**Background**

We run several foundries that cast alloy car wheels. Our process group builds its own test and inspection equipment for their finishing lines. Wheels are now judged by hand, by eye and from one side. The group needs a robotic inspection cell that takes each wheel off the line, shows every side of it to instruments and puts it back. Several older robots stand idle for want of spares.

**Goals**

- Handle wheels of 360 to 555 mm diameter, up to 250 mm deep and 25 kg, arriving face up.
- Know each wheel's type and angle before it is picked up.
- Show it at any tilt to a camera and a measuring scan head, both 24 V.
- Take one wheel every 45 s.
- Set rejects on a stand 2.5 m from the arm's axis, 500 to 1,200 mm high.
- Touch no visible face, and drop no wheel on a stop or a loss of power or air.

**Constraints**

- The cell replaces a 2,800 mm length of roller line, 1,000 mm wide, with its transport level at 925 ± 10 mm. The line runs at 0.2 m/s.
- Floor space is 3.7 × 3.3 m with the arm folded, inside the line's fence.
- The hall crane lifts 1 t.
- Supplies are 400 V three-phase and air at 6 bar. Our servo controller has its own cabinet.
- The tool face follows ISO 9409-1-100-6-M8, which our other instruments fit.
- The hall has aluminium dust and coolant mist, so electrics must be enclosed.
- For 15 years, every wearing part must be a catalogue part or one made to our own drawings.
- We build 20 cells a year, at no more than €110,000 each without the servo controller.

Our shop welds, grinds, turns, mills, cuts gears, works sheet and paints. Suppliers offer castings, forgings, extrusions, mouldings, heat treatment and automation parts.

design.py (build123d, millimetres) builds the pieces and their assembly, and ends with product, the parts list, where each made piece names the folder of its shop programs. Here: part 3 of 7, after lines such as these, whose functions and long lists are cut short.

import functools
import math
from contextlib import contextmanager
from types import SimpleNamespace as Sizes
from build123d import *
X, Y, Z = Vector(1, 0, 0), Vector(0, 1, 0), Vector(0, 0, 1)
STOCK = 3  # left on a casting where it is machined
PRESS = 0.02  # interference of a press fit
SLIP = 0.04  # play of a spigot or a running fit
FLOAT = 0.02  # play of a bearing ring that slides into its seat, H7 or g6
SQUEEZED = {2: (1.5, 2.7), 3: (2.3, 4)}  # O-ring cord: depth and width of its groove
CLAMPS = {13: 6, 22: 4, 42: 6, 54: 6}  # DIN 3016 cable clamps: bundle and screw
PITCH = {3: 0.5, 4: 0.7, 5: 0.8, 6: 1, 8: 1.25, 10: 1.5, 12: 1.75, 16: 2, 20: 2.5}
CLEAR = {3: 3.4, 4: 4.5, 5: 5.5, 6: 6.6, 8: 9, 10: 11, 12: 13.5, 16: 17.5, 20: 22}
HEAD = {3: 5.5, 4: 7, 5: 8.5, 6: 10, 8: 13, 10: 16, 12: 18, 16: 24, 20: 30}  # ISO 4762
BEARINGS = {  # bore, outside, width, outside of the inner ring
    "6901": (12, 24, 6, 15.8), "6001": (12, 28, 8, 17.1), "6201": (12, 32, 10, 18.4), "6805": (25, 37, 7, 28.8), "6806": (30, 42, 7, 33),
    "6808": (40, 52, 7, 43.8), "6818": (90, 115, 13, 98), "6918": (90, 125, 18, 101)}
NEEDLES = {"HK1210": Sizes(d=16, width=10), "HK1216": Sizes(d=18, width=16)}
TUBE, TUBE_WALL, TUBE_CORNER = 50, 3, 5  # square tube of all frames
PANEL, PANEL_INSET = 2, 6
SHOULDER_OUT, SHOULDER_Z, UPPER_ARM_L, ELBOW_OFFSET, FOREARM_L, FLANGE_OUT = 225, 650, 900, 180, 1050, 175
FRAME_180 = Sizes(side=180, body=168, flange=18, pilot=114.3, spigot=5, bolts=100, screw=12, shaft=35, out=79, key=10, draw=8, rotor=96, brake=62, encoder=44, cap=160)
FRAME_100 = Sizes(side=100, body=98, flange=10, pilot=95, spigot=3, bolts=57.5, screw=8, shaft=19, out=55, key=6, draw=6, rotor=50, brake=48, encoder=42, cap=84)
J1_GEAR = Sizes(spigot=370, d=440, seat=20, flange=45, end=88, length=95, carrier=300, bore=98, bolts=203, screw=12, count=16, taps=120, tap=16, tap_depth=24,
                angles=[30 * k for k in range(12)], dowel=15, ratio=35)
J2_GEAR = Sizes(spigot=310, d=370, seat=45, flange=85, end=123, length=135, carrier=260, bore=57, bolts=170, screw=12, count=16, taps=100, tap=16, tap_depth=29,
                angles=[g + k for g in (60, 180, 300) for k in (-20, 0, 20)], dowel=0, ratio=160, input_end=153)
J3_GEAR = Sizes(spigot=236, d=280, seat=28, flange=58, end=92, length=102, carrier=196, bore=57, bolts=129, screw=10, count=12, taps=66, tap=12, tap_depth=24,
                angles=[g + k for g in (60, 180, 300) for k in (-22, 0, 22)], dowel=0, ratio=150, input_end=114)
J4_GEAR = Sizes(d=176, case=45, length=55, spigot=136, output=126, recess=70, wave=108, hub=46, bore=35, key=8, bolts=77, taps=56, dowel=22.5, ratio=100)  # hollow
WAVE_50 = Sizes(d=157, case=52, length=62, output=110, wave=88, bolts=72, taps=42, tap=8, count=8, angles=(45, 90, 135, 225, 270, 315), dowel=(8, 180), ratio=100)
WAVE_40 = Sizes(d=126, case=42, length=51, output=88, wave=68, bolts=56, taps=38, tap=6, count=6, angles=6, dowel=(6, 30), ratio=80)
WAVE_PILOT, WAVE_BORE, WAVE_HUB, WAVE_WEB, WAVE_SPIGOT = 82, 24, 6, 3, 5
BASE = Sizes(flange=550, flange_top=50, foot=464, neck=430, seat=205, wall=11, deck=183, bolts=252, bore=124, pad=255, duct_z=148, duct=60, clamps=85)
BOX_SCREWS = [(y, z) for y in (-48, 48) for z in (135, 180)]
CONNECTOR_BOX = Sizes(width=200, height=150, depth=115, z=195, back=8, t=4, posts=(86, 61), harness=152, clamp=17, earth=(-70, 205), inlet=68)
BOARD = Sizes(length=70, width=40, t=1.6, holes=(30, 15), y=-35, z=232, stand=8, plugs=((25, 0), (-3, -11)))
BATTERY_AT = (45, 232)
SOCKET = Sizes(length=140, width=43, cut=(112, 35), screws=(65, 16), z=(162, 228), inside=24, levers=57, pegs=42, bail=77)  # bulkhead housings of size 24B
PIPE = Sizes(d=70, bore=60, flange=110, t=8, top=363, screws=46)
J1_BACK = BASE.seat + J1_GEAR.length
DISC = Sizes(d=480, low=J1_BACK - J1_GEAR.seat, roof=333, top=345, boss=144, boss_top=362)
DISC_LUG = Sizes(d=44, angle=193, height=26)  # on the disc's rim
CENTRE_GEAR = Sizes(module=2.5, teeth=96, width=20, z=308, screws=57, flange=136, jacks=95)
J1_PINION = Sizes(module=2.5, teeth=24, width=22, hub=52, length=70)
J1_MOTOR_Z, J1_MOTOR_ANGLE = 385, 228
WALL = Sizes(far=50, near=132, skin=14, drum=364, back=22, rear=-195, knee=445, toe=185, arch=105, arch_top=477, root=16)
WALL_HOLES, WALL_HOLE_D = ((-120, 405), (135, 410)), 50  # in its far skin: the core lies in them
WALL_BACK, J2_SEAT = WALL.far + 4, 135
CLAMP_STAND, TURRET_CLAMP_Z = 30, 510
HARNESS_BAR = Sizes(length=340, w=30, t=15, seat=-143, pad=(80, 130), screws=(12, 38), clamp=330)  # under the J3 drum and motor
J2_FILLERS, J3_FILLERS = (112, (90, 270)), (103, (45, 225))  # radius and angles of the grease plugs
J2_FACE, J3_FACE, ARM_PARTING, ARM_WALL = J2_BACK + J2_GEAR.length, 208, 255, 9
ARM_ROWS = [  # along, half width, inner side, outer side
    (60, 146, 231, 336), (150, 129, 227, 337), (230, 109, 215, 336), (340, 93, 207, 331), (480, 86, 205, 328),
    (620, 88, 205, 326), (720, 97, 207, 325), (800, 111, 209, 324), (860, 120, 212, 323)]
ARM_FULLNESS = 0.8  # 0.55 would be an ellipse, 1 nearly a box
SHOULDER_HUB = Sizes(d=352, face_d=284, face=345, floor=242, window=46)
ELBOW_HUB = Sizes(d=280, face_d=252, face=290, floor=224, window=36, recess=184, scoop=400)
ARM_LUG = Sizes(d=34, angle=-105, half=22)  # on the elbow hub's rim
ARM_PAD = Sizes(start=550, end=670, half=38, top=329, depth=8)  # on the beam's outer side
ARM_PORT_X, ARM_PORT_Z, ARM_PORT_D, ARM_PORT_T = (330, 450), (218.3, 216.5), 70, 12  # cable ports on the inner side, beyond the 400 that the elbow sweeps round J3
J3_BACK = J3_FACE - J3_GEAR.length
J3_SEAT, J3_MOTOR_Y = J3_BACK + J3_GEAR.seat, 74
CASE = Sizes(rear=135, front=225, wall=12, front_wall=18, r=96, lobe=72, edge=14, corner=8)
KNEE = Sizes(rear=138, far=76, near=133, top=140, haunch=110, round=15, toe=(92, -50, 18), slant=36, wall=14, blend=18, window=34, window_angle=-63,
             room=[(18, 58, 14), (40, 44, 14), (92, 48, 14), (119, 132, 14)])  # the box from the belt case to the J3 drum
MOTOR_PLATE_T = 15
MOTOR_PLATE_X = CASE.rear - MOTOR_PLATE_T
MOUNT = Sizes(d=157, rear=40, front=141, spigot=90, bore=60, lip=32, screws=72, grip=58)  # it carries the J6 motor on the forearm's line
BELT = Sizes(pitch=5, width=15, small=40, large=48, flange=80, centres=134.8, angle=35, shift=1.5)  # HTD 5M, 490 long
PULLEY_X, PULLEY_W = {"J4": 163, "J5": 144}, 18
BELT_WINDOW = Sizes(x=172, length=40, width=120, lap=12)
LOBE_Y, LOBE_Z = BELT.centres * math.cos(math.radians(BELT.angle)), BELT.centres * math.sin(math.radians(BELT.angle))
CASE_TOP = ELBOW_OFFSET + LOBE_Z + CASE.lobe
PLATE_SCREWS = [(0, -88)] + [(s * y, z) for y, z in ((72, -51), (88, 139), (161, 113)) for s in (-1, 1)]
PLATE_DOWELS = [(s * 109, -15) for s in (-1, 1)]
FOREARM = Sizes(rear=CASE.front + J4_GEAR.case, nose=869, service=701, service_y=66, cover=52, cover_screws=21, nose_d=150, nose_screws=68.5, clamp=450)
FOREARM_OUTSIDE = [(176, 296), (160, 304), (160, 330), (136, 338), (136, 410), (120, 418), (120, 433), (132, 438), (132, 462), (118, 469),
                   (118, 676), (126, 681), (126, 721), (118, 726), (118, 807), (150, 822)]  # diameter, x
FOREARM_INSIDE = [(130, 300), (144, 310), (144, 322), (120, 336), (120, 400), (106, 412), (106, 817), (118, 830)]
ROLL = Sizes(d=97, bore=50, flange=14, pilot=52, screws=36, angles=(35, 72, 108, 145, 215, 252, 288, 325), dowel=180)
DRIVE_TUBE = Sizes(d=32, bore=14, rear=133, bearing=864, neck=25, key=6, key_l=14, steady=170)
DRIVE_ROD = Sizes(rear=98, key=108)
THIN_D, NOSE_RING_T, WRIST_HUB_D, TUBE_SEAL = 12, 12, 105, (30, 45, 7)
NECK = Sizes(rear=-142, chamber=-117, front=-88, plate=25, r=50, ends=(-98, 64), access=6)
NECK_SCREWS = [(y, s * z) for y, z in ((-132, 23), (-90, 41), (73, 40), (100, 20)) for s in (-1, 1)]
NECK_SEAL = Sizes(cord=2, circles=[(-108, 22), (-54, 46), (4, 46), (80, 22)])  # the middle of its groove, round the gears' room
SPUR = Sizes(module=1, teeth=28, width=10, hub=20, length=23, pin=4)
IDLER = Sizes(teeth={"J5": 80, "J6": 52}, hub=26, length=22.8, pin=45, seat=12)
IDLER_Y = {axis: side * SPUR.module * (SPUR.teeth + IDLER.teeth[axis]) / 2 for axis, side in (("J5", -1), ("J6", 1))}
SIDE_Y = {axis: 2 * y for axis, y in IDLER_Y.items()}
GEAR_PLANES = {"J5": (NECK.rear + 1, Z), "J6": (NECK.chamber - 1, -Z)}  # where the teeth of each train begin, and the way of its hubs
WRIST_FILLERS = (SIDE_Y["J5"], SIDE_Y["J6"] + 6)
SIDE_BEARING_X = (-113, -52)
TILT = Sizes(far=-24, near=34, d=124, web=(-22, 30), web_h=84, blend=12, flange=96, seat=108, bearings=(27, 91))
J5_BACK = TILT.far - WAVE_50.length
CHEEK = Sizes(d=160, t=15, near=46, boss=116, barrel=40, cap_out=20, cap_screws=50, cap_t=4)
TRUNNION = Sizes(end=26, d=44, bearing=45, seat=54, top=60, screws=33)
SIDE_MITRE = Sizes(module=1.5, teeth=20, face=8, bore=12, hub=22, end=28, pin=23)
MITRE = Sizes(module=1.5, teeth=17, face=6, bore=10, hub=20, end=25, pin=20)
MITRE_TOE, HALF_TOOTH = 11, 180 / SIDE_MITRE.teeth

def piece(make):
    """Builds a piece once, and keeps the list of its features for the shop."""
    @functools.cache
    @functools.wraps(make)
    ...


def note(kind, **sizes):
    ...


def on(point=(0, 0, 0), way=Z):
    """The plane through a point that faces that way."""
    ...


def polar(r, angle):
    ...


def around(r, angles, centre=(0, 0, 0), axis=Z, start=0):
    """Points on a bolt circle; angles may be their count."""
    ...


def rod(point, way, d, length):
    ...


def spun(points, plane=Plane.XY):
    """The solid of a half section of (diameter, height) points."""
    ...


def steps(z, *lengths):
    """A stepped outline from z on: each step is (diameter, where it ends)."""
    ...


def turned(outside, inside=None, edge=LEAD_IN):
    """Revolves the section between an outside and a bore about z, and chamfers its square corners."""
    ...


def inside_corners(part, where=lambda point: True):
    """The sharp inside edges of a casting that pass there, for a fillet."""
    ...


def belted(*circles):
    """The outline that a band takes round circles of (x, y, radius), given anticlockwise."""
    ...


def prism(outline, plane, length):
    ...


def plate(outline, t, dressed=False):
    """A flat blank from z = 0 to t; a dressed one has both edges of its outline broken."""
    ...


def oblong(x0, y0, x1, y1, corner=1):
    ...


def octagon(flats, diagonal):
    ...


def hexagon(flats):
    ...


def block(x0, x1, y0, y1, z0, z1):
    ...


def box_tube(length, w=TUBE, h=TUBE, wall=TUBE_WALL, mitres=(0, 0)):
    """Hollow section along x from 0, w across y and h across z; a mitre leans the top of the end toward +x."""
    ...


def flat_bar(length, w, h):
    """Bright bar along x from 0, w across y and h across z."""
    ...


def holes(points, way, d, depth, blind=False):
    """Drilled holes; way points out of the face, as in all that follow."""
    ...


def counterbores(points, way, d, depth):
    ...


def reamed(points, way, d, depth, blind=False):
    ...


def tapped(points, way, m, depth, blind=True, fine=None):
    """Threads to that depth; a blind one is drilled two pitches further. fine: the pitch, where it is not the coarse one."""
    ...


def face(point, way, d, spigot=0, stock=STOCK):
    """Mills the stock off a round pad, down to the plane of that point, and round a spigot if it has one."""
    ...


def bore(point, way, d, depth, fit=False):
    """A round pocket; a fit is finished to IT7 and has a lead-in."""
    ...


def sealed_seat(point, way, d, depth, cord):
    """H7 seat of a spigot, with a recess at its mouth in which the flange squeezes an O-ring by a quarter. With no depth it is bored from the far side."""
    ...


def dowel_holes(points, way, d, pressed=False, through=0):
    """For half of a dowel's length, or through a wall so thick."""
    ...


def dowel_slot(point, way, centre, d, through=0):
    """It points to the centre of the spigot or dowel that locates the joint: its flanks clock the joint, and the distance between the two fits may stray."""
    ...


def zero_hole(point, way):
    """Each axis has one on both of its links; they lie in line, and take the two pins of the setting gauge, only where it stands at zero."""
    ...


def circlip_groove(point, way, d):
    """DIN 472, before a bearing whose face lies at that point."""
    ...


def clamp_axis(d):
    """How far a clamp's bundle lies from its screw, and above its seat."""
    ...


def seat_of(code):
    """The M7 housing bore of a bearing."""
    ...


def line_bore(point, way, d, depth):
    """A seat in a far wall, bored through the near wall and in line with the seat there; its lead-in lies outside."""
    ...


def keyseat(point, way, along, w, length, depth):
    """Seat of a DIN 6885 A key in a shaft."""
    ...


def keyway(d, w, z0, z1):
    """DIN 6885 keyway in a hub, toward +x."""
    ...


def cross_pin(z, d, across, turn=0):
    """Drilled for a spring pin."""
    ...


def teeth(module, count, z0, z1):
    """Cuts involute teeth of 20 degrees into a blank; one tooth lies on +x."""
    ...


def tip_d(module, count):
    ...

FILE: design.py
def box_posts(x):
    y, z = CONNECTOR_BOX.posts
    return [(x, i * y, CONNECTOR_BOX.z + k * z) for i in (-1, 1) for k in (-1, 1)]


def board_posts():
    return [(BOARD.y + i * BOARD.holes[0], BOARD.z + k * BOARD.holes[1]) for i in (-1, 1) for k in (-1, 1)]


def box_end():
    c = CONNECTOR_BOX
    return oblong(-c.width / 2, c.z - c.height / 2, c.width / 2, c.z + c.height / 2, TUBE_CORNER)


@piece
def make_connector_box_back():
    t = CONNECTOR_BOX.back
    with BuildPart() as back:
        plate(box_end(), t)
        holes([(0, CONNECTOR_BOX.harness + 2, t)], Z, BASE.duct - 8, t)
        holes([(y, z, t) for y, z in BOX_SCREWS], Z, CLEAR[8], t)
        tapped([(y, z, t) for _, y, z in box_posts(0)] + [(*CONNECTOR_BOX.earth, t)], Z, 5, t, blind=False)
        tapped([(y, z, t) for y, z in board_posts()] + [(BATTERY_AT[0] + s * 22, BATTERY_AT[1], t) for s in (-1, 1)], Z, 3, t, blind=False)
    return back.part


@piece
def make_connector_box():
    with BuildPart() as sleeve:
        c = CONNECTOR_BOX
        box_tube(c.depth, c.width, c.height)
        holes([(c.clamp - c.back, clamp_axis(42)[0], -c.height / 2)], -Z, CLEAR[6], TUBE_WALL)
        holes([(c.inlet - c.back, c.width / 2, 0)], Y, 14.5, TUBE_WALL)  # for the air inlet
    return sleeve.part


def socket_screws(y, z):
    return [(i * SOCKET.screws[0], y + k * SOCKET.screws[1], z) for i in (-1, 1) for k in (-1, 1)]


def socket_outline(y, inset=0):
    length, width = SOCKET.cut
    return oblong(inset - length / 2, y + inset - width / 2, length / 2 - inset, y + width / 2 - inset, 3)


@piece
def make_connector_plate():
    c = CONNECTOR_BOX
    with BuildPart() as part:
        plate(box_end() - [socket_outline(z) for z in SOCKET.z], c.t)
        holes([(y, z, c.t) for _, y, z in box_posts(0)], Z, CLEAR[5], c.t)
        tapped([p for z in SOCKET.z for p in socket_screws(z, c.t)], Z, 4, c.t, blind=False)
    return part.part


@piece
def make_base_socket():
    """Bought: a bulkhead housing with its frame of six contact modules and two coding pins, and its two locking levers, which are drawn open and fixed."""
    s = SOCKET
    with BuildPart() as socket:
        add(prism(oblong(-s.length / 2, -s.width / 2, s.length / 2, s.width / 2, 4), on(), 4))
        add([prism(socket_outline(0, -4), on(), 28), prism(socket_outline(0, 0.5), on(), -s.inside)])
        add(prism(socket_outline(0, 0.5), on((0, 0, 12)), 16), mode=Mode.SUBTRACT)
        add([rod((side * (s.cut[0] / 2 - 6), 10, 12), Z, 5, 12) for side in (-1, 1)])
        holes(socket_screws(0, 4), Z, CLEAR[4], 4)
        for end in (-1, 1):
            peg, bail = (end * s.pegs, 14), (end * s.bail, 24)
            for side in (-1, 1):
                add([rod((peg[0], side * (s.width / 2 - 1), peg[1]), Y * side, 7, (s.levers - s.width) / 2), prism(belted((*peg, 9), (*bail, 4)), side_plane(side * s.levers / 2), 2 * side)])
            add(rod((bail[0], 1 - s.levers / 2, bail[1]), Y, 6, s.levers - 2))
    return socket.part


@piece
def make_air_inlet():
    with BuildPart() as fitting:
        add(prism(hexagon(19), on(), 6) + rod((0, 0, -14), Z, 14, 36) - rod((0, 0, -14), Z, 8.2, 36))
        note("thread", male=True, d=14, pitch=1.5, points=[Vector(0, 0, 0)], way=Z, depth=14)
    return fitting.part


@piece
def make_standoff(m, length):
    """Bought: hexagonal, with a stud below and a tapped hole above."""
    with BuildPart() as post:
        flats, stud = {3: (5.5, 6), 5: (8, 8), 6: (10, 10)}[m]
        add(prism(hexagon(flats), on(), length))
        add(rod((0, 0, 0), -Z, m, stud))
        note("thread", male=True, d=m, pitch=PITCH[m], points=[Vector(0, 0, 0)], way=Z, depth=stud)
        tapped([(0, 0, length)], Z, m, min(2 * m, length - 2))
    return post.part


@piece
def make_battery_board():
    b = BOARD
    with BuildPart() as board:
        add(prism(oblong(-b.length / 2, -b.width / 2, b.length / 2, b.width / 2, 2), on(), b.t))
        holes([(i * b.holes[0], k * b.holes[1], b.t) for i in (-1, 1) for k in (-1, 1)], Z, 3.2, b.t)
    return board.part


@piece
def make_battery_clip():
    """Bought: a tray whose springy walls grip the pack."""
    with BuildPart() as clip:
        add(prism(oblong(-27, -6, 27, 6, 3), on(), 2))
        add(prism(oblong(-18.5, -28.5, 18.5, 28.5, 4.5), on(), 14))
        add(prism(oblong(-17, -27, 17, 27, 3), on((0, 0, 2)), 14), mode=Mode.SUBTRACT)
        holes([(s * 22, 0, 2) for s in (-1, 1)], Z, CLEAR[3], 2)
    return clip.part


@piece
def make_battery_pack():
    with BuildPart() as pack:
        add(prism(oblong(-17, -27, 17, 27, 3), on(), 18))
    return pack.part


O_RING_Z = BASE.seat + 14


@piece
def make_cable_pipe():
    with BuildPart() as pipe:
        low = BASE.seat - PIPE.t
        turned(steps(low, (PIPE.flange, BASE.seat), (PIPE.d, O_RING_Z - 1.5), (PIPE.d - 3.2, O_RING_Z + 1.5), (PIPE.d, PIPE.top)), steps(low, (PIPE.bore, PIPE.top)), edge=1)
        holes(around(PIPE.screws, 4, (0, 0, low), start=45), -Z, CLEAR[6], PIPE.t)
    return pipe.part


# ================================================================ turret
J1_MOTOR_AT = Vector(*polar(CENTRE_GEAR.module * (CENTRE_GEAR.teeth + J1_PINION.teeth) / 2, J1_MOTOR_ANGLE), J1_MOTOR_Z)
J1_BEARING_Z = DISC.roof
J1_FILLERS = around(135, (175, 305), (0, 0, DISC.top + 4))  # grease in and out


def motor_bosses(centre, start, height):
    """Inside a grease room, so that the motor's screws end in blind holes."""
    return [rod(p, Y, 34, height) for p in around(FRAME_180.bolts, 4, centre, Y, start)]


def side_plane(y):
    """Sketch plane parallel to the arm's middle plane: x ahead, y up; it faces -y."""
    return Plane((0, y, 0), x_dir=X, z_dir=-Y)


def wall_outline(inset):
    w = WALL
    return belted((w.rear + 20, DISC.top - 30, 20 - inset), (w.toe - 20, DISC.top - 30, 20 - inset), (SHOULDER_OUT, SHOULDER_Z, w.drum / 2 - 4 - inset), (w.rear + 60, w.knee - 20, 60 - inset))


def arch_outline(grow):
    r = WALL.arch / 2
    return belted((-r + 8, DISC.boss_top + 10, 8 + grow), (r - 8, DISC.boss_top + 10, 8 + grow), (0, WALL.arch_top - r, r + grow))


def wall_root():
    """The fillet in which the wall meets the disc, as far as the disc reaches."""
    w, top = WALL, DISC.top
    with BuildPart() as root:
        add([prism(wall_outline(0), side_plane(w.near), w.near - WALL_BACK), block(-DISC.d, DISC.d, -DISC.d, DISC.d, 0, top)])
        fillet(inside_corners(root.part), w.root)
        add(rod((0, 0, top - 6), Z, DISC.d - 15, 2 * w.root), mode=Mode.INTERSECT)
    return root.part


@functools.cache
def turret_casting():
    """Its wall is a closed box, which bears J1's torque."""
    w, d, motor, shoulder = WALL, DISC, J1_MOTOR_AT, (SHOULDER_OUT, 0, SHOULDER_Z)
    with BuildPart() as room:
        add(prism(wall_outline(w.skin), side_plane(w.near - w.skin), w.near - WALL_BACK - 2 * w.skin) - prism(arch_outline(w.skin), side_plane(w.near), w.near))
        fillet(room.edges().filter_by(Axis.Y, reverse=True), 4)
    with BuildPart() as turret:
        add(prism(wall_outline(0), side_plane(w.near), w.near - WALL_BACK))
        chamfer(turret.faces().sort_by(Axis.Y)[-1].edges(), 5)
        split(bisect_by=Plane.XY.offset(d.top - 6))
        add(wall_root())
        add([room.part, prism(arch_outline(0), side_plane(w.near), w.near)] + [rod((x, 0, z), Y, WALL_HOLE_D, WALL_BACK + w.skin + 1) for x, z in WALL_HOLES], mode=Mode.SUBTRACT)
        add(spun([(0, w.far - STOCK), (256, w.far - STOCK), (262, w.far + 2), (w.drum - 16, w.far + 2), (w.drum, w.far + 10), (w.drum, J2_SEAT + STOCK), (0, J2_SEAT + STOCK)], on(shoulder, Y)))
        add(spun([(0, d.low - STOCK), (d.d - 36, d.low - STOCK), (d.d, d.low + 18), (d.d, d.top - 7), (d.d - 14, d.top), (d.boss + 10, d.top), (d.boss, d.top + 5), (d.boss - 4, d.boss_top), (0, d.boss_top)]))
        add(rod((motor.X, motor.Y, d.roof), Z, 138, motor.Z - d.roof))
        add(prism(octagon(FRAME_180.side, 236), on((motor.X, motor.Y, motor.Z - 20)), 20 + STOCK))
        add([rod(p, -Z, 34, 10) for p in J1_FILLERS])
        add(rod(*around(d.d / 2, [DISC_LUG.angle], (0, 0, d.top - 8)), -Z, DISC_LUG.d, DISC_LUG.height))
        chamber = J1_GEAR.spigot - 2 * STOCK
        add(spun([(0, d.low - STOCK), (chamber, d.low - STOCK), (chamber, J1_BACK + 2), (chamber + 10, J1_BACK + 6), (chamber + 10, d.roof - 2), (chamber + 4, d.roof),
                  (PIPE.d + 8, d.roof), (PIPE.d + 8, d.boss_top), (0, d.boss_top)]), mode=Mode.SUBTRACT)
        add(rod((motor.X, motor.Y, d.roof - 1), Z, 106, 80), mode=Mode.SUBTRACT)
        room = J2_GEAR.spigot - 2 * STOCK
        add(spun([(0, 0), (106, 0), (106, w.far + w.back), (room - 10, w.far + w.back), (room, w.far + w.back + 5), (room, 140), (0, 140)], on(shoulder, Y)), mode=Mode.SUBTRACT)
        add(motor_bosses((SHOULDER_OUT, w.far + w.back - 1, SHOULDER_Z), 45, 9))
    return turret.part


@piece
def make_turret():
    d, f, g = DISC, FRAME_180, J2_GEAR
    shoulder = Vector(SHOULDER_OUT, 0, SHOULDER_Z)
    with BuildPart() as turret:
        add(turret_casting())
        face((0, 0, d.low), -Z, d.d - 20)
        sealed_seat((0, 0, d.low), -Z, J1_GEAR.spigot, J1_GEAR.seat + 5, 3)
        dowel_slot((J1_GEAR.bolts, 0, d.low), -Z, (0, 0, d.low), 10)
        bore((0, 0, J1_BEARING_Z), -Z, BEARINGS["6818"][1] + FLOAT, BEARINGS["6818"][2] + 0.5, fit=True)
        bore((0, 0, J1_BEARING_Z + 13.5), -Z, 104, 1)
        bore((0, 0, J1_BEARING_Z + 14.5), -Z, 90, 10, fit=True)
        tapped(around(J1_GEAR.bolts, J1_GEAR.count, (0, 0, d.low), start=180 / J1_GEAR.count), -Z, 12, 24)
        face(J1_MOTOR_AT, Z, 256)
        sealed_seat(J1_MOTOR_AT, Z, f.pilot, 7, 2)
        tapped(around(f.bolts, 4, J1_MOTOR_AT, start=45), Z, 12, 24)
        counterbores(J1_FILLERS, Z, 24, 2)
        tapped([p - Z * 2 for p in J1_FILLERS], Z, 12, 14, blind=False, fine=1.5)
        face(shoulder + Y * J2_SEAT, Y, g.d + 2)
        sealed_seat(shoulder + Y * J2_SEAT, Y, g.spigot, g.seat + 2, 3)
        dowel_slot(shoulder + Vector(g.bolts, J2_SEAT, 0), Y, shoulder + Y * J2_SEAT, 10)
        tapped([(clamp_axis(42)[0], WALL_BACK, TURRET_CLAMP_Z)], -Y, 6, WALL.skin, blind=False)
        tapped(around(g.bolts, g.count, shoulder + Y * J2_SEAT, Y, 180 / g.count), Y, 12, 24)
        bore(shoulder + Y * (WALL.far + WALL.back), Y, f.pilot, WALL.back, fit=True)
        face(shoulder + Y * WALL.far, -Y, 262)
        sealed_seat(shoulder + Y * WALL.far, -Y, f.pilot, 0, 2)
        tapped(around(f.bolts, 4, shoulder + Y * WALL.far, Y, 45), -Y, 12, 20)
        tapped(around(*J2_FILLERS, shoulder + Y * WALL.far, Y), -Y, 12, WALL.back, blind=False, fine=1.5)
        zero_hole((0, -d.d / 2, d.low + 35), -Y)
        zero_hole(shoulder + Vector(WALL.drum / 2, WALL.far + 35, 0), X)
    return turret.part

@piece
def make_centre_gear():
    g, flange = CENTRE_GEAR, J1_BACK + 11
    top = g.z + g.width
    with BuildPart() as gear:
        turned(steps(g.z, (tip_d(g.module, g.teeth), top), (97, J1_BEARING_Z), (90 + PRESS, J1_BEARING_Z + 13)), steps(g.z, (g.flange, flange), (PIPE.d + 6, J1_BEARING_Z + 13)))
        counterbores(around(g.screws, 6, (0, 0, top)), Z, 14, 9)
        holes(around(g.screws, 6, (0, 0, top - 9)), Z, CLEAR[8], top - 9 - flange)
        holes(around(g.jacks, 3, (0, 0, top), start=30), Z, 8, g.width)  # for clamping and pulling it
        teeth(g.module, g.teeth, g.z, top)
    return gear.part


@piece
def make_j1_pinion():
    g, f = J1_PINION, FRAME_180
    with BuildPart() as gear:
        turned(steps(0, (tip_d(g.module, g.teeth), g.width), (g.hub, g.length)), steps(0, (f.shaft + 0.02, g.length)))
        teeth(g.module, g.teeth, 0, g.width)
        keyway(f.shaft, f.key, 0, g.length)
        tapped([(0, g.hub / 2, 50)], Y, 8, (g.hub - f.shaft) / 2 + 1, blind=False)
    return gear.part


@piece
def make_grease_plug():
    """DIN 908."""
    with BuildPart() as plug:
        turned(steps(-12, (12, 0), (17, 3)))
        add(prism(hexagon(6), on((0, 0, -4)), 7), mode=Mode.SUBTRACT)
        note("thread", male=True, d=12, pitch=1.5, points=[Vector(0, 0, 0)], way=Z, depth=12)
    return plug.part


# ================================================================ upper arm
def arm_section(x, half, z0, z1):
    """Full oval across the arm, widest at the parting, from which both halves lean in by their draft."""
    edges, k = [], ARM_FULLNESS
    for high, side, way in ((z1, 1, 1), (z1, -1, -1), (z0, -1, 1), (z0, 1, -1)):
        rise = high - ARM_PARTING
        top = half - 0.035 * abs(rise)
        quarter = [(half, 0), (half + k * (top - half), k * rise), (k * top, rise), (0, rise)]
        edges.append(Edge.make_bezier(*[(x, side * y, ARM_PARTING + z) for y, z in quarter[::way]]))
    return Wire(edges)


def arm_beam(wall):
    return Solid.make_loft([arm_section(x, half - wall, z0 + wall, z1 - wall) for x, half, z0, z1 in ARM_ROWS])


def arm_scoop(wall):
    """The dish that brings the beam's outer side down to the elbow hub."""
    h = ELBOW_HUB
    return spun([(0, h.face - 6 - wall), (h.d - 6 + wall, h.face - 6 - wall), (h.scoop + 30 + wall, 336 - wall), (h.scoop + 30 + wall, 360), (0, 360)], on((UPPER_ARM_L, 0, 0)))


def hub_windows(hub, gear, x, z0, z1):
    """Three kidney openings over the bolt groups; they also carry the core."""
    spread = gear.angles[2] - gear.angles[1]
    with BuildSketch(Plane.XY.offset(z0)) as windows:
        for middle in gear.angles[1::3]:
            SlotArc(CenterArc((x, 0), gear.taps, middle - spread, 2 * spread, mode=Mode.PRIVATE), hub.window)
    return [Solid.extrude(f, Z * (z1 - z0)) for f in windows.sketch.faces()]


@functools.cache
def upper_arm_body():
    s, e, p = SHOULDER_HUB, ELBOW_HUB, ARM_PARTING
    with BuildPart() as body:
        add(arm_beam(0) - arm_scoop(0))
        add(spun([(0, J2_FACE - STOCK), (s.d - 40, J2_FACE - STOCK), (s.d - 4, J2_FACE + 8), (s.d, p - 1.5), (s.d, p + 1.5), (s.d - 6, p + 30), (s.face_d + 16, s.face - 5), (s.face_d, s.face), (0, s.face)]))
        add(spun([(0, J3_FACE - STOCK), (e.d - 36, J3_FACE - STOCK), (e.d - 4, J3_FACE + 8), (e.d, p - 1.5), (e.d, p + 1.5), (e.d - 3, e.face - 16), (e.face_d + 10, e.face - 3), (e.face_d, e.face),
                  (e.recess + 8, e.face), (e.recess, e.face - 5), (0, e.face - 5)], on((UPPER_ARM_L, 0, 0))))
        lug, pad = ARM_LUG, ARM_PAD
        add(spun([(0, -lug.half), (lug.d - 4, -lug.half), (lug.d, 0), (lug.d - 4, lug.half), (0, lug.half)], on(*around(e.d / 2 + 2, [lug.angle], (UPPER_ARM_L, 0, p)))))
        with BuildSketch(Plane.XY.offset(pad.top - pad.depth)):
            add(oblong(pad.start, -pad.half, pad.end, pad.half, 10))
        extrude(amount=pad.depth, taper=15)
    return body.part


def upper_arm_prints():
    """The hub windows and cable ports, by which the core lies in the mould."""
    s, e = SHOULDER_HUB, ELBOW_HUB
    ports = [rod((x, 0, 175), Z, ARM_PORT_D, 65) for x in ARM_PORT_X]
    return hub_windows(s, J2_GEAR, 0, s.face - 20, s.face + 25) + hub_windows(e, J3_GEAR, UPPER_ARM_L, e.face - 20, e.face + 25) + ports


@functools.cache
def upper_arm_room():
    s, e, w = SHOULDER_HUB, ELBOW_HUB, ARM_WALL
    with BuildPart() as room:
        add(arm_beam(w) - arm_scoop(w + 2) - rod((0, 0, 200), Z, s.d - 44, s.floor - 200) - rod((UPPER_ARM_L, 0, 200), Z, e.d - 44, e.floor - 200))
        add(spun([(0, s.floor), (s.d - 32, s.floor), (s.d - 24, s.floor + 5), (s.d - 26, ARM_PARTING + 28), (s.face_d - 4, s.face - w - 2), (0, s.face - w - 2)]))
        add(spun([(0, e.floor), (e.d - 32, e.floor), (e.d - 22, e.floor + 5), (e.d - 24, e.face - 20), (e.face_d - 10, e.face - 14), (0, e.face - 14)], on((UPPER_ARM_L, 0, 0))))
        add(upper_arm_prints())
    return room.part


@functools.cache
def upper_arm_casting():
    return upper_arm_body() - upper_arm_room()


@piece
def make_upper_arm():
    with BuildPart() as arm:
        add(upper_arm_casting())
        for x, seat, hub, gear in ((0, J2_FACE, SHOULDER_HUB, J2_GEAR), (UPPER_ARM_L, J3_FACE, ELBOW_HUB, J3_GEAR)):
            bore((x, 0, seat - STOCK), -Z, gear.carrier, STOCK, fit=True)
            dowel_slot(*around(gear.taps, [gear.dowel], (x, 0, seat)), -Z, (x, 0, seat), 10, through=hub.floor - seat)
            holes(around(gear.taps, gear.angles, (x, 0, seat)), -Z, CLEAR[gear.tap], hub.floor - seat)
            counterbores(around(gear.taps, gear.angles, (x, 0, hub.floor)), Z, HEAD[gear.tap] + 2, 2)
        zero_hole((0, SHOULDER_HUB.d / 2, ARM_PARTING), Y)
        zero_hole((UPPER_ARM_L, -ELBOW_HUB.d / 2, ARM_PARTING), -Y)
    return arm.part


# ================================================================ elbow
def case_outline(inset):
    return belted((0, ELBOW_OFFSET, CASE.r - inset), (LOBE_Y, ELBOW_OFFSET + LOBE_Z, CASE.lobe - inset), (-LOBE_Y, ELBOW_OFFSET + LOBE_Z, CASE.lobe - inset))


def on_forearm(x):
    return Vector(x, 0, ELBOW_OFFSET)


def on_plate(x, spots):
    return [(x, y, ELBOW_OFFSET + z) for y, z in spots]


def cover_screws(z):
    w = BELT_WINDOW
    return [(w.x + i * (w.length + w.lap) / 2, k * (w.width + w.lap) / 2, z) for i in (-1, 1) for k in (-1, 1)]


def window_outline(grow):
    w = BELT_WINDOW
    return oblong(w.x - w.length / 2 - grow, -w.width / 2 - grow, w.x + w.length / 2 + grow, w.width / 2 + grow, 8)


def neck_section():
    """Of the elbow's neck, which joins knee and drum over the drum's whole depth, and passes under the motor plate."""
    k, r = KNEE, KNEE.round
    return belted((k.far + r, -J3_GEAR.d, r), (k.near - r, -J3_GEAR.d, r), (k.near - r, k.top - r, r), (k.far + r, k.haunch - r, r))


def knee_outline():
    """Seen from the front, the knee wraps the belt case and narrows to the neck."""
    k = KNEE
    with BuildSketch() as outline:
        add([belted(*[(side * LOBE_Y, ELBOW_OFFSET + LOBE_Z, CASE.lobe) for side in (1, -1)], k.toe), neck_section()])
        fillet([v for v in outline.vertices() if abs(v.Y) < k.top], 2 * k.blend)
    return outline.sketch.face()


def knee_slant(inset):
    """The knee's underside slants from the case's front down to the drum."""
    x, z = polar(1, -KNEE.slant)
    return on(Vector(x, 0, z) * (J3_GEAR.d / 2 - 1 - inset), (-x, 0, -z))


def elbow_neck():
    """With the fillet in which it meets the knee's back."""
    k, reach = KNEE, 2 * CASE_TOP
    with BuildPart() as neck:
        add([prism(neck_section(), on(way=X), k.rear), block(k.rear, reach, -reach, reach, -reach, reach)])
        fillet(inside_corners(neck.part), k.blend)
        add(prism(knee_outline(), on(way=X), k.rear), mode=Mode.INTERSECT)
        split(bisect_by=knee_slant(0))
        split(bisect_by=on(way=Z.rotate(Axis.Y, k.slant)))
    return neck.part


def knee_room():
    """The knee is hollow; its core hangs on that of the belt case, through a window."""
    c, k = CASE, KNEE
    rear, front = k.rear + k.wall, c.front - c.front_wall
    with BuildPart() as room:
        add(prism(belted(*k.room), on((rear, 0, 0), X), front - rear))
        split(bisect_by=knee_slant(k.wall))
        fillet(room.edges().filter_by(Axis.X, reverse=True), c.corner)
        add(rod(on_forearm((rear + front) / 2 - 2), Vector(0, *polar(1, k.window_angle)), k.window, c.r + k.wall))
    return room.part


@functools.cache
def elbow_casting():
    c, k, b, ring, rear = CASE, KNEE, HARNESS_BAR, J3_GEAR.d, CASE.rear - STOCK
    with BuildPart() as belt_room:
        add(prism(case_outline(c.wall), on((rear, 0, 0), X), c.front - c.front_wall - rear))
        fillet(belt_room.faces().sort_by(Axis.X)[-1].edges(), c.corner)
        add([rod(p, X, 19, 100) for p in on_plate(rear - 1, PLATE_SCREWS + PLATE_DOWELS)], mode=Mode.SUBTRACT)
    with BuildPart() as elbow:
        add(prism(knee_outline(), on((k.rear, 0, 0), X), c.front - 2 - k.rear))
        fillet(elbow.faces().sort_by(Axis.X)[-1].edges(), c.edge)
        split(bisect_by=knee_slant(0))
        add([prism(case_outline(0), on((rear, 0, 0), X), k.rear - rear), rod(on_forearm(c.front - 20), X, 180, 20 + STOCK), elbow_neck()])
        add(spun([(0, J3_MOTOR_Y - STOCK), (226, J3_MOTOR_Y - STOCK), (230, J3_MOTOR_Y + 4), (ring - 6, J3_BACK - 6), (ring, J3_BACK), (ring, J3_SEAT + STOCK), (0, J3_SEAT + STOCK)], on(way=Y)))
        add(prism(oblong(-b.w / 2 - 2, b.pad[0], b.w / 2 + 2, b.pad[1], 4), on((0, 0, b.seat)), b.w))
        room = J3_GEAR.spigot - 2 * STOCK
        add(spun([(0, 60), (106, 60), (106, J3_MOTOR_Y + 21), (room - 6, J3_MOTOR_Y + 21), (room, J3_MOTOR_Y + 24), (room, 140), (0, 140)], on(way=Y)), mode=Mode.SUBTRACT)
        add(motor_bosses((0, J3_MOTOR_Y + 20, 0), 0, 9))
        add([belt_room.part, knee_room()], mode=Mode.SUBTRACT)
        add([rod(on_forearm(rear), X, 119, 100), prism(window_outline(0), on((0, 0, CASE_TOP - c.wall - 1)), c.wall + 2)], mode=Mode.SUBTRACT)
    return elbow.part


@piece
def make_elbow():
    c, f, g = CASE, FRAME_180, J3_GEAR
    with BuildPart() as elbow:
        add(elbow_casting())
        face((0, J3_SEAT, 0), Y, g.d + 2)
        sealed_seat((0, J3_SEAT, 0), Y, g.spigot, g.seat + 1, 3)
        dowel_slot((g.bolts, J3_SEAT, 0), Y, (0, J3_SEAT, 0), 10)
        tapped(around(g.bolts, g.count, (0, J3_SEAT, 0), Y, 180 / g.count), Y, g.screw, 23)
        bore((0, J3_MOTOR_Y + 21, 0), Y, f.pilot, 21, fit=True)
        face((0, J3_MOTOR_Y, 0), -Y, 232)
        sealed_seat((0, J3_MOTOR_Y, 0), -Y, f.pilot, 0, 2)
        tapped(around(f.bolts, 4, (0, J3_MOTOR_Y, 0), Y), -Y, 12, 20)
        tapped(around(*J3_FILLERS, (0, J3_MOTOR_Y, 0), Y), -Y, 12, 21, blind=False, fine=1.5)
        tapped([(0, HARNESS_BAR.pad[1] - x, HARNESS_BAR.seat) for x in HARNESS_BAR.screws], -Z, 8, 17)
        note("level", point=on_forearm(c.rear), way=-X, outline=on((c.rear, 0, 0), X).location * case_outline(-2), stock=STOCK)
        add(prism(case_outline(-2), on((c.rear, 0, 0), X), -STOCK - 1), mode=Mode.SUBTRACT)
        tapped(on_plate(c.rear, PLATE_SCREWS), -X, 8, 17)
        dowel_holes(on_plate(c.rear, PLATE_DOWELS), -X, 8, pressed=True)
        inner = c.front - c.front_wall
        counterbores(around(J4_GEAR.bolts, 8, on_forearm(inner - c.corner), X, 22.5), -X, 13.5, c.corner + 1)
        holes(around(J4_GEAR.bolts, 8, on_forearm(inner + 1), X, 22.5), -X, CLEAR[8], c.front_wall + STOCK - 1)
        face(on_forearm(c.front), X, 184)
        bore(on_forearm(c.front), X, J4_GEAR.spigot, WAVE_SPIGOT + 1, fit=True)
        dowel_holes([on_forearm(c.front) + Y * J4_GEAR.bolts], X, 8, pressed=True)
        tapped(cover_screws(CASE_TOP), Z, 4, c.wall, blind=False)
        zero_hole((-g.d / 2, J3_BACK + 10, 0), -X)
    return elbow.part


@piece
def make_harness_bar():
    """It holds the harness beyond the end of the J3 motor, where nothing of the elbow passes."""
    b = HARNESS_BAR
    with BuildPart() as bar:
        flat_bar(b.length, b.w, b.t)
        holes([(x, 0, b.t / 2) for x in b.screws], Z, CLEAR[8], b.t)
        tapped([(b.clamp, 0, b.t / 2)], Z, CLAMPS[42], b.t, blind=False)
    return bar.part


@piece
def make_belt_cover():
    """Through its window both belts are led onto the motors' pulleys, and their tension is measured. To change one, the motor plate comes off."""
    with BuildPart() as cover:
        plate(window_outline(BELT_WINDOW.lap), PANEL)
        holes(cover_screws(PANEL), Z, CLEAR[4], PANEL)
    return cover.part


def motor_seat(side):
    """Frame of the J4 (1) or J5 (-1) motor on the motor plate, whose z runs along the forearm."""
    return Location((side * LOBE_Y, ELBOW_OFFSET + LOBE_Z, 0), (0, 0, BELT.angle if side > 0 else -BELT.angle))


@piece
def make_motor_plate():
    t, centre = MOTOR_PLATE_T, (0, ELBOW_OFFSET, 0)
    with BuildPart() as part:
        plate(case_outline(0), t, dressed=True)
        holes([(y, z, 0) for _, y, z in on_plate(0, PLATE_SCREWS)], -Z, CLEAR[8], t)
        dowel_holes([(y, z, 0) for _, y, z in on_plate(0, PLATE_DOWELS)], -Z, 8, through=t)
        bore(centre, -Z, MOUNT.spigot, t, fit=True)
        tapped(around(MOUNT.screws, 8, centre, start=22.5), -Z, 6, t, blind=False)
        for side in (-1, 1):  # each motor shifts on its M6 screws to tension its belt
            bore(motor_seat(side).position, -Z, FRAME_100.pilot + 2 * BELT.shift, t)
            tapped([(motor_seat(side) * Pos(p)).position for p in around(FRAME_100.bolts, 4, start=45)], -Z, 6, t, blind=False)
    return part.part


@piece
def make_motor_mount():
    """It centres the J6 motor, and the rear bearing of the J5 tube floats in it."""
    m, f, seat = MOUNT, FRAME_100, MOTOR_PLATE_X - MOUNT.grip
    with BuildPart() as mount:
        turned(steps(m.rear, (m.d, MOTOR_PLATE_X), (m.spigot - SLIP, m.front)),
               steps(m.rear, (f.pilot, m.rear + f.spigot + 1), (m.bore, DRIVE_TUBE.rear - 7), (m.lip, DRIVE_TUBE.rear - 1), (BEARINGS["6805"][1] + FLOAT, m.front)))
        counterbores(around(m.screws, 8, (0, 0, m.rear), start=22.5), -Z, 11, seat - m.rear)
        holes(around(m.screws, 8, (0, 0, seat), start=22.5), -Z, CLEAR[6], m.grip)
        tapped(around(f.bolts, 4, (0, 0, m.rear), start=45), -Z, 8, 14)
        holes([(0, -m.d / 2, DRIVE_ROD.key)], -Y, 10, (m.d - m.bore) / 2 + 1)  # the key reaches the coupling's screw here
    return mount.part


# ================================================================ forearm: z runs along it from the J3 axis, x toward its near side
ROLL_BEARING = BEARINGS["6918"]
J4_FACE, ROLL_BEARING_X = CASE.front + J4_GEAR.length, FOREARM.nose - ROLL_BEARING[2]
PLATE_X = FOREARM_L + NECK.rear - NECK.plate
TUBE_END = FOREARM_L + GEAR_PLANES["J5"][0] + SPUR.width
ROD_GEAR_X = FOREARM_L + GEAR_PLANES["J6"][0] - SPUR.width
SPUR_PIN = (SPUR.width + SPUR.length) / 2


@functools.cache
def forearm_body():
    f = FOREARM
    with BuildPart() as body:
        add(spun([(0, f.rear - STOCK), (FOREARM_OUTSIDE[0][0], f.rear - STOCK), *FOREARM_OUTSIDE, (f.nose_d, f.nose + STOCK), (0, f.nose + STOCK)], Plane.XY.rotated((0, 0, 90))))
        boss = [(0, 40), (f.cover + 6, 40), (f.cover, f.service_y + STOCK), (0, f.service_y + STOCK)]
        add([spun(boss, on((0, 0, f.service), X * side)) for side in (-1, 1)])
        fillet(inside_corners(body.part), 6)
    return body.part


@functools.cache
def forearm_room():
    return spun([(0, FOREARM.rear - STOCK), (FOREARM_INSIDE[0][0], FOREARM.rear - STOCK), *FOREARM_INSIDE, (FOREARM_INSIDE[-1][0], FOREARM.nose + STOCK), (0, FOREARM.nose + STOCK)],
                Plane.XY.rotated((0, 0, 90)))


@functools.cache
def forearm_casting():
    return forearm_body() - forearm_room()


@piece
def make_forearm():
    """The J4 unit's crossed roller bearing locates the roll shaft; the nose bearing, 590 further on, floats in its H7 seat."""
    f, g = FOREARM, J4_GEAR
    with BuildPart() as forearm:
        add(forearm_casting())
        face((0, 0, f.rear), -Z, g.d + 4)
        bore((0, 0, f.rear), -Z, g.spigot, WAVE_SPIGOT + 1, fit=True)
        tapped(around(g.bolts, 8, (0, 0, f.rear), start=22.5), -Z, 8, 21)
        dowel_holes([(g.bolts, 0, f.rear)], -Z, 8, pressed=True)
        face((0, 0, f.nose), Z, f.nose_d + 4)
        bore((0, 0, f.nose), Z, ROLL_BEARING[1] + FLOAT, ROLL_BEARING[2] + 1, fit=True)
        tapped(around(f.nose_screws, 6, (0, 0, f.nose), start=30), Z, 5, 12)
        for side in (-1, 1):  # the core is borne and cleared through these, and covers close them
            pad = Vector(side * f.service_y, 0, f.service)
            face(pad, X * side, f.cover + 6)
            sealed_seat(pad, X * side, 30, 18, 2)
            tapped(around(f.cover_screws, 2, pad, X), X * side, 4, 9)
        counterbores([(-f.service_y, 0, f.clamp)], -X, 30, 1)
        tapped([(1 - f.service_y, 0, f.clamp)], -X, 4, 8)
        zero_hole((0, -f.nose_d / 2, f.nose - 32), -Y)
    return forearm.part


@piece
def make_service_cover():
    with BuildPart() as cover:
        turned(steps(-3, (30 - 0.2, 0), (FOREARM.cover, 3)))
        holes(around(FOREARM.cover_screws, 2, (0, 0, 3)), Z, CLEAR[4], 3)
    return cover.part


@piece
def make_nose_ring():
    """Holds the lip seal, and leaves the bearing room to float."""
    f, t = FOREARM, NOSE_RING_T
    with BuildPart() as ring:
        turned(steps(0, (f.nose_d, t)), steps(0, (ROLL_BEARING[1] + 1, 1), (117, t - 7), (120, t)))
        counterbores(around(f.nose_screws, 6, (0, 0, t), start=30), Z, 9.5, 5.5)
        holes(around(f.nose_screws, 6, (0, 0, t - 5.5), start=30), Z, CLEAR[5], t - 5.5)
    return ring.part


@piece
def make_roll_shaft():
    """Bolted and doweled at both ends, it passes J4's torque with no key or cross pin."""
    r, g, nose = ROLL, J4_GEAR, FOREARM.nose
    with BuildPart() as shaft:
        turned(steps(J4_FACE - WAVE_SPIGOT, (g.recess - SLIP, J4_FACE), (g.output, J4_FACE + r.flange), (r.d, ROLL_BEARING_X), (ROLL_BEARING[0] + PRESS, nose)),
               steps(J4_FACE - WAVE_SPIGOT, (r.bore, nose - 9), (r.pilot, nose)))
        holes(around(g.taps, 8, (0, 0, J4_FACE)), -Z, CLEAR[8], r.flange)
        dowel_holes(around(g.taps, [g.dowel], (0, 0, J4_FACE)), -Z, 8, pressed=True, through=r.flange)
        tapped(around(r.screws, r.angles, (0, 0, nose)), Z, 8, 22)
        reamed(around(r.screws, [r.dowel], (0, 0, nose)), Z, 8 - PRESS, 16, blind=True)
    return shaft.part


@piece
def make_j5_tube():
    """Its gear is cut on its front end; four needle bearings in it steady the J6 rod. The track of its lip seal is hardened and ground."""
    t, gear = DRIVE_TUBE, TUBE_END - SPUR.width
    rear, front, outer, inner = BEARINGS["6805"], BEARINGS["6806"], NEEDLES["HK1216"], NEEDLES["HK1210"]
    with BuildPart() as part:
        turned(steps(t.rear, (rear[0] + PRESS / 2, t.rear + rear[2]), (front[0] + PRESS / 2, PULLEY_X["J5"] + PULLEY_W), (t.d, t.bearing),
                     (front[0] + PRESS / 2, PLATE_X + 1), (t.neck, gear), (tip_d(SPUR.module, SPUR.teeth) - SLIP, TUBE_END)),
               steps(t.rear, (outer.d - PRESS, t.rear + outer.width), (t.bore, TUBE_END - outer.width), (outer.d - PRESS, TUBE_END)))
        for end, way in ((t.rear, -Z), (TUBE_END, Z)):
            holes([(0, 0, end)], way, inner.d + 0.5, t.steady - inner.width - 5, blind=True)
            reamed([(0, 0, end)], way, inner.d - PRESS, t.steady, blind=True)
        keyseat((front[0] / 2, 0, PULLEY_X["J5"] + PULLEY_W / 2), X, Z, t.key, t.key_l, 3.5)
        teeth(SPUR.module, SPUR.teeth, gear, TUBE_END)
    return part.part


@piece
def make_j6_rod():
    with BuildPart() as part:
        turned(steps(DRIVE_ROD.rear, (THIN_D, ROD_GEAR_X + SPUR.length)))
        cross_pin(ROD_GEAR_X + SPUR_PIN, SPUR.pin, THIN_D)
        keyseat((THIN_D / 2, 0, DRIVE_ROD.key), X, Z, 4, 16, 2.5)
    return part.part


TUBE_SEAL_X = PLATE_X - 8


@piece
def make_wrist_hub():
    """It holds the front bearing of the J5 tube, and the seal that keeps the wrist's grease out of the forearm."""
    r, rear, front, seat = ROLL, FOREARM.nose - 8, PLATE_X + 6, DRIVE_TUBE.bearing
    _, d, width, _ = BEARINGS["6806"]
    with BuildPart() as hub:
        turned(steps(rear, (r.pilot - SLIP, FOREARM.nose), (WRIST_HUB_D, PLATE_X), (r.pilot - SLIP, front)),
               steps(rear, (d - 4, seat), (seat_of("6806"), TUBE_SEAL_X), (TUBE_SEAL[1], front)))
        circlip_groove((0, 0, seat + width), Z, d)
        holes(around(r.screws, r.angles, (0, 0, PLATE_X)), Z, CLEAR[8], PLATE_X - FOREARM.nose)
        dowel_slot(*around(r.screws, [r.dowel], (0, 0, PLATE_X)), Z, (0, 0, PLATE_X), 8, through=PLATE_X - FOREARM.nose)
    return hub.part


# ================================================================ wrist
def neck_outline():
    return belted(*[(y, 0, NECK.r) for y in NECK.ends])


def seal_outline(grow):
    circles = [(y, 0, r + grow) for y, r in NECK_SEAL.circles]
    return belted(*circles, *circles[-2:0:-1])


@piece
def make_neck_seal():
    """Bought: round cord, as it lies in its groove before it is squeezed."""
    path = seal_outline(0).outer_wire()
    with BuildPart() as seal:
        with BuildSketch(Plane(path @ 0, z_dir=path % 0)):
            Circle(NECK_SEAL.cord / 2)
        sweep(path=path)
    return seal.part


@piece
def make_wrist_plate():
    """It is thick enough to lie tight on the fork between the screws, which the forearm's nose keeps from its middle."""
    r, t, (deep, wide) = ROLL, NECK.plate, SQUEEZED[NECK_SEAL.cord]
    with BuildPart() as part:
        plate(neck_outline(), t)
        note("track", point=Vector(0, 0, t), way=Z, outline=seal_outline(0), width=wide, depth=deep)
        add(prism((seal_outline(wide / 2) - seal_outline(-wide / 2)).faces()[0], on((0, 0, t)), -deep), mode=Mode.SUBTRACT)
        bore((0, 0, t), Z, r.pilot, t, fit=True)
        counterbores(around(r.screws, r.angles, (0, 0, t)), Z, 14, 8.5)
        holes(around(r.screws, r.angles, (0, 0, t - 8.5)), Z, CLEAR[8], t - 8.5)
        dowel_holes(around(r.screws, [r.dowel], (0, 0, t)), Z, 8, through=t)
        holes([(y, z, t) for y, z in NECK_SCREWS], Z, CLEAR[8], t)
        for y in IDLER_Y.values():  # the idlers' pins also locate the fork
            bore((y, 0, t), Z, THIN_D + 0.01, 9, fit=True)
        tapped([(y, 0, t) for y in WRIST_FILLERS], Z, 12, t, blind=False, fine=1.5)
    return part.part


@piece
def make_wrist_gear():
    """Teeth from z = 0, the hub above them."""
    g = SPUR
    with BuildPart() as gear:
        turned(steps(0, (tip_d(g.module, g.teeth), g.width), (g.hub, g.length)), steps(0, (THIN_D, g.length)))
        teeth(g.module, g.teeth, 0, g.width)
        cross_pin(SPUR_PIN, g.pin, g.hub)
    return gear.part


IDLER_BORE = NEEDLES["HK1210"].d - PRESS


def idler(axis):
    count = IDLER.teeth[axis]
    with BuildPart() as gear:
        turned(steps(0, (tip_d(SPUR.module, count), SPUR.width), (IDLER.hub, IDLER.length)), steps(0, (IDLER_BORE, IDLER.length)))
        teeth(SPUR.module, count, 0, SPUR.width)
    return gear.part


@piece
def make_j5_idler():
    return idler("J5")


@piece
def make_j6_idler():
    return idler("J6")


CAP_Y = {"J5": SIDE_Y["J5"] - CHEEK.cap_out, "J6": SIDE_Y["J6"] + CHEEK.cap_out}
GEAR_ROOMS = [(IDLER_Y["J5"], 86), (IDLER_Y["J6"], 58), (0, 36), (SIDE_Y["J5"], 34), (SIDE_Y["J6"], 34)]
# A straight punch drives each side gear's pin in, and on out into the idler's room, through a hole that a set screw closes
PIN_HOLES = {axis: (Vector(start + hub.Z * SPUR_PIN, y, 0) + out * NECK.r, out) for (axis, (start, hub)), y, out in zip(GEAR_PLANES.items(), NECK.ends, (-Y, Y))}


@functools.cache
def fork_casting():
    c, n = CHEEK, NECK
    with BuildPart() as fork:
        add(prism(neck_outline(), on((n.rear - STOCK, 0, 0), X), n.front - n.rear + STOCK))
        chamfer(fork.faces().sort_by(Axis.X)[-1].edges(), 6)
        cheek = belted((0, 0, c.d / 2), (n.front - 20, 30, 8), (n.front - 20, -30, 8))
        add(prism(cheek, side_plane(J5_BACK - 1), c.t))
        add(prism(cheek, side_plane(c.near + c.t), c.t))
        add(rod((0, J5_BACK - 2, 0), Y, c.d - 2, 2 + STOCK))
        for axis, way, start in (("J5", -1, J5_BACK - c.t - 1), ("J6", 1, c.near + c.t)):
            out = abs(CAP_Y[axis]) + STOCK
            add(spun([(0, abs(start) - 1), (c.boss + 24, abs(start) - 1), (c.boss + 6, abs(start) + 8), (c.boss, out), (0, out)], on(way=Y * way)))
            add(rod((n.front - 10, SIDE_Y[axis], 0), X, c.barrel, 58))
        add([rod((0, -60, 0), -Y, WAVE_PILOT - 2 * STOCK, 80), rod((0, TRUNNION.seat + STOCK, 0), Y, WAVE_PILOT - 2 * STOCK, 60), rod((0, 0, 0), Y, TRUNNION.d - 2 * STOCK, 60)], mode=Mode.SUBTRACT)
        add([rod((n.rear - STOCK, y, 0), X, d - 2 * STOCK, n.chamber - n.rear) for y, d in GEAR_ROOMS[:2]], mode=Mode.SUBTRACT)
        add(block(n.rear - STOCK, n.chamber - STOCK, *IDLER_Y.values(), -8, 8), mode=Mode.SUBTRACT)
    return fork.part


@piece
def make_fork():
    c, n, w = CHEEK, NECK, WAVE_50
    with BuildPart() as fork:
        add(fork_casting())
        face((n.rear, sum(n.ends) / 2, 0), -X, n.ends[1] - n.ends[0] + 2 * n.r + 6)
        for y, d in GEAR_ROOMS:
            bore((n.rear, y, 0), -X, d, n.chamber - n.rear)
        for y in SIDE_Y.values():
            bore((n.chamber, y, 0), -X, seat_of("6001"), SIDE_BEARING_X[1] + 8 - n.chamber, fit=True)
            counterbores([(SIDE_BEARING_X[1] + 8, y, 0)], -X, 25.5, 14)
            circlip_groove((SIDE_BEARING_X[0], y, 0), -X, BEARINGS["6001"][1])
        tapped([(n.rear, y, z) for y, z in NECK_SCREWS], -X, 8, 23)
        for axis, (mouth, out) in PIN_HOLES.items():
            tapped([mouth], out, n.access, abs(mouth.Y - SIDE_Y[axis]) - SPUR.module * SPUR.teeth / 2 - 2, blind=False)
        counterbores([(n.chamber, 0, 0)], -X, SPUR.hub + 4, 14)
        reamed([(n.chamber, y, 0) for y in IDLER_Y.values()], -X, THIN_D - PRESS, IDLER.seat + 1, blind=True)
        for axis, way in (("J5", -Y), ("J6", Y)):
            top = Vector(0, CAP_Y[axis], 0)
            face(top, way, c.boss + 6)
            sealed_seat(top, way, WAVE_PILOT, abs(CAP_Y[axis]) - (-J5_BACK - STOCK if axis == "J5" else TRUNNION.seat), 2)
            tapped(around(c.cap_screws, 4, top, Y, 45), way, 5, 11)
        line_bore((0, c.near, 0), -Y, TRUNNION.d, TRUNNION.seat - c.near)
        tapped(around(TRUNNION.screws, 4, (0, TRUNNION.seat, 0), Y, 45), Y, 5, TRUNNION.seat - c.near, blind=False)
        seats = around(w.bolts, w.count, (0, J5_BACK - c.t - 6, 0), Y, 180 / w.count)
        counterbores(seats, -Y, 11, 8)
        holes([p + Y * 8 for p in seats], -Y, CLEAR[6], c.t - 2 + STOCK)
        note("flank", way=X, y=J5_BACK, half=c.d / 2, stock=STOCK)  # the reducer's seat, cut in one set-up with a disc cutter
        add(rod((0, J5_BACK, 0), Y, c.d, STOCK + 1), mode=Mode.SUBTRACT)
        zero_hole((n.front - 14, 0, -n.r), -Z)
        zero_hole((0, c.near + c.t / 2, -c.d / 2), -Z)
    return fork.part


@piece
def make_wrist_cap():
    c = CHEEK
    with BuildPart() as cap:
        top = c.cap_t + 3
        turned([(WAVE_PILOT - 0.1, -5), (WAVE_PILOT - 0.1, 0), (c.boss, 0), (c.boss, c.cap_t), (WAVE_PILOT, c.cap_t), (WAVE_PILOT - 10, top)], steps(-5, (WAVE_PILOT - 20, -1), (0, top)))
        holes(around(c.cap_screws, 4, (0, 0, c.cap_t), start=45), Z, CLEAR[5], c.cap_t)
        tapped([(0, 0, top)], Z, 12, top + 1, blind=False, fine=1.5)  # for a grease plug
    return cap.part


@piece
def make_side_shaft():
    """z runs toward the J5 axis, which is z = 0. It has a pin hole for the gear of either train."""
    rear, front = SIDE_BEARING_X
    with BuildPart() as shaft:
        turned(steps(GEAR_PLANES["J5"][0], (THIN_D, rear + 8), (16, front), (THIN_D, -MITRE_TOE)))
        for z in [start + way.Z * SPUR_PIN for start, way in GEAR_PLANES.values()] + [-SIDE_MITRE.pin]:
            cross_pin(z, SPUR.pin, THIN_D, 90)
    return shaft.part


J5_SHAFT_END, J6_SHAFT_END = J5_BACK - SIDE_Y["J5"] + WAVE_50.case - 12 - WAVE_WEB, TILT.seat + WAVE_40.case - 12 - WAVE_WEB


@piece
def make_j5_input_shaft():
    """z runs inward from the apex of its mitre gear."""
    with BuildPart() as shaft:
        turned(steps(MITRE_TOE, (THIN_D, J5_SHAFT_END)))
        tapped([(0, 0, J5_SHAFT_END)], Z, 4, 9)
        cross_pin(SIDE_MITRE.pin, SPUR.pin, THIN_D)
        keyseat((THIN_D / 2, 0, J5_SHAFT_END - 19), X, Z, 4, 16, 2.5)
    return shaft.part


@piece
def make_trunnion():
    """Its journal slides into the bearing, which is tight in the tilt body alone."""
    t, small, seat = TRUNNION, BEARINGS["6808"][0] - FLOAT, seat_of("6901")
    with BuildPart() as trunnion:
        turned(steps(t.end, (small, TILT.near), (t.d - SLIP, t.seat), (WAVE_PILOT - 0.2, t.top)), steps(t.end, (seat, t.end + BEARINGS["6901"][2]), (20, t.bearing), (seat, t.top)))
        holes(around(t.screws, 4, (0, 0, t.top), start=45), Z, CLEAR[5], t.top - t.seat)
    return trunnion.part

@piece
def make_cross_shaft():
    with BuildPart() as shaft:
        turned(steps(MITRE_TOE, (MITRE.bore, MITRE.end), (THIN_D, TRUNNION.end + 6), (15, TRUNNION.bearing), (THIN_D, SIDE_Y["J6"] - MITRE_TOE)))
        cross_pin(MITRE.pin, SPUR.pin, MITRE.bore)
        cross_pin(SIDE_Y["J6"] - SIDE_MITRE.pin, SPUR.pin, THIN_D, -HALF_TOOTH)
    return shaft.part


TILT_FILLER = Vector(2 - TILT.d / 2, 5, 0)


@functools.cache
def tilt_casting():
    """A deep web, blended into drum and flange, carries the gripper."""
    t = TILT
    with BuildPart() as body:
        with BuildSketch(side_plane(t.web[1])) as web:
            Circle(t.d / 2 - 0.5)
            Rectangle(t.flange, t.web_h, align=(Align.MIN, Align.CENTER))
            fillet([v for v in web.vertices() if 0 < v.X < t.d / 2 and abs(v.Y) > 1], t.blend)
        extrude(amount=t.web[1] - t.web[0])
        add(spun([(0, t.flange), (WAVE_40.d - 4, t.flange), (WAVE_40.d, t.flange + 2), (WAVE_40.d, t.seat + STOCK), (0, t.seat + STOCK)], on(way=X)))
        fillet(inside_corners(body.part, lambda p: p.X > t.flange - 1), t.blend / 2)
        add(spun([(0, t.far - STOCK), (t.d - 4, t.far - STOCK), (t.d, t.far), (t.d, t.near - 4), (t.d - 8, t.near + STOCK), (0, t.near + STOCK)], on(way=Y)))
        add([rod((0, -14, 0), Y, 30, 60), rod((0, 0, 0), X, 25, t.seat + STOCK)], mode=Mode.SUBTRACT)
    return body.part
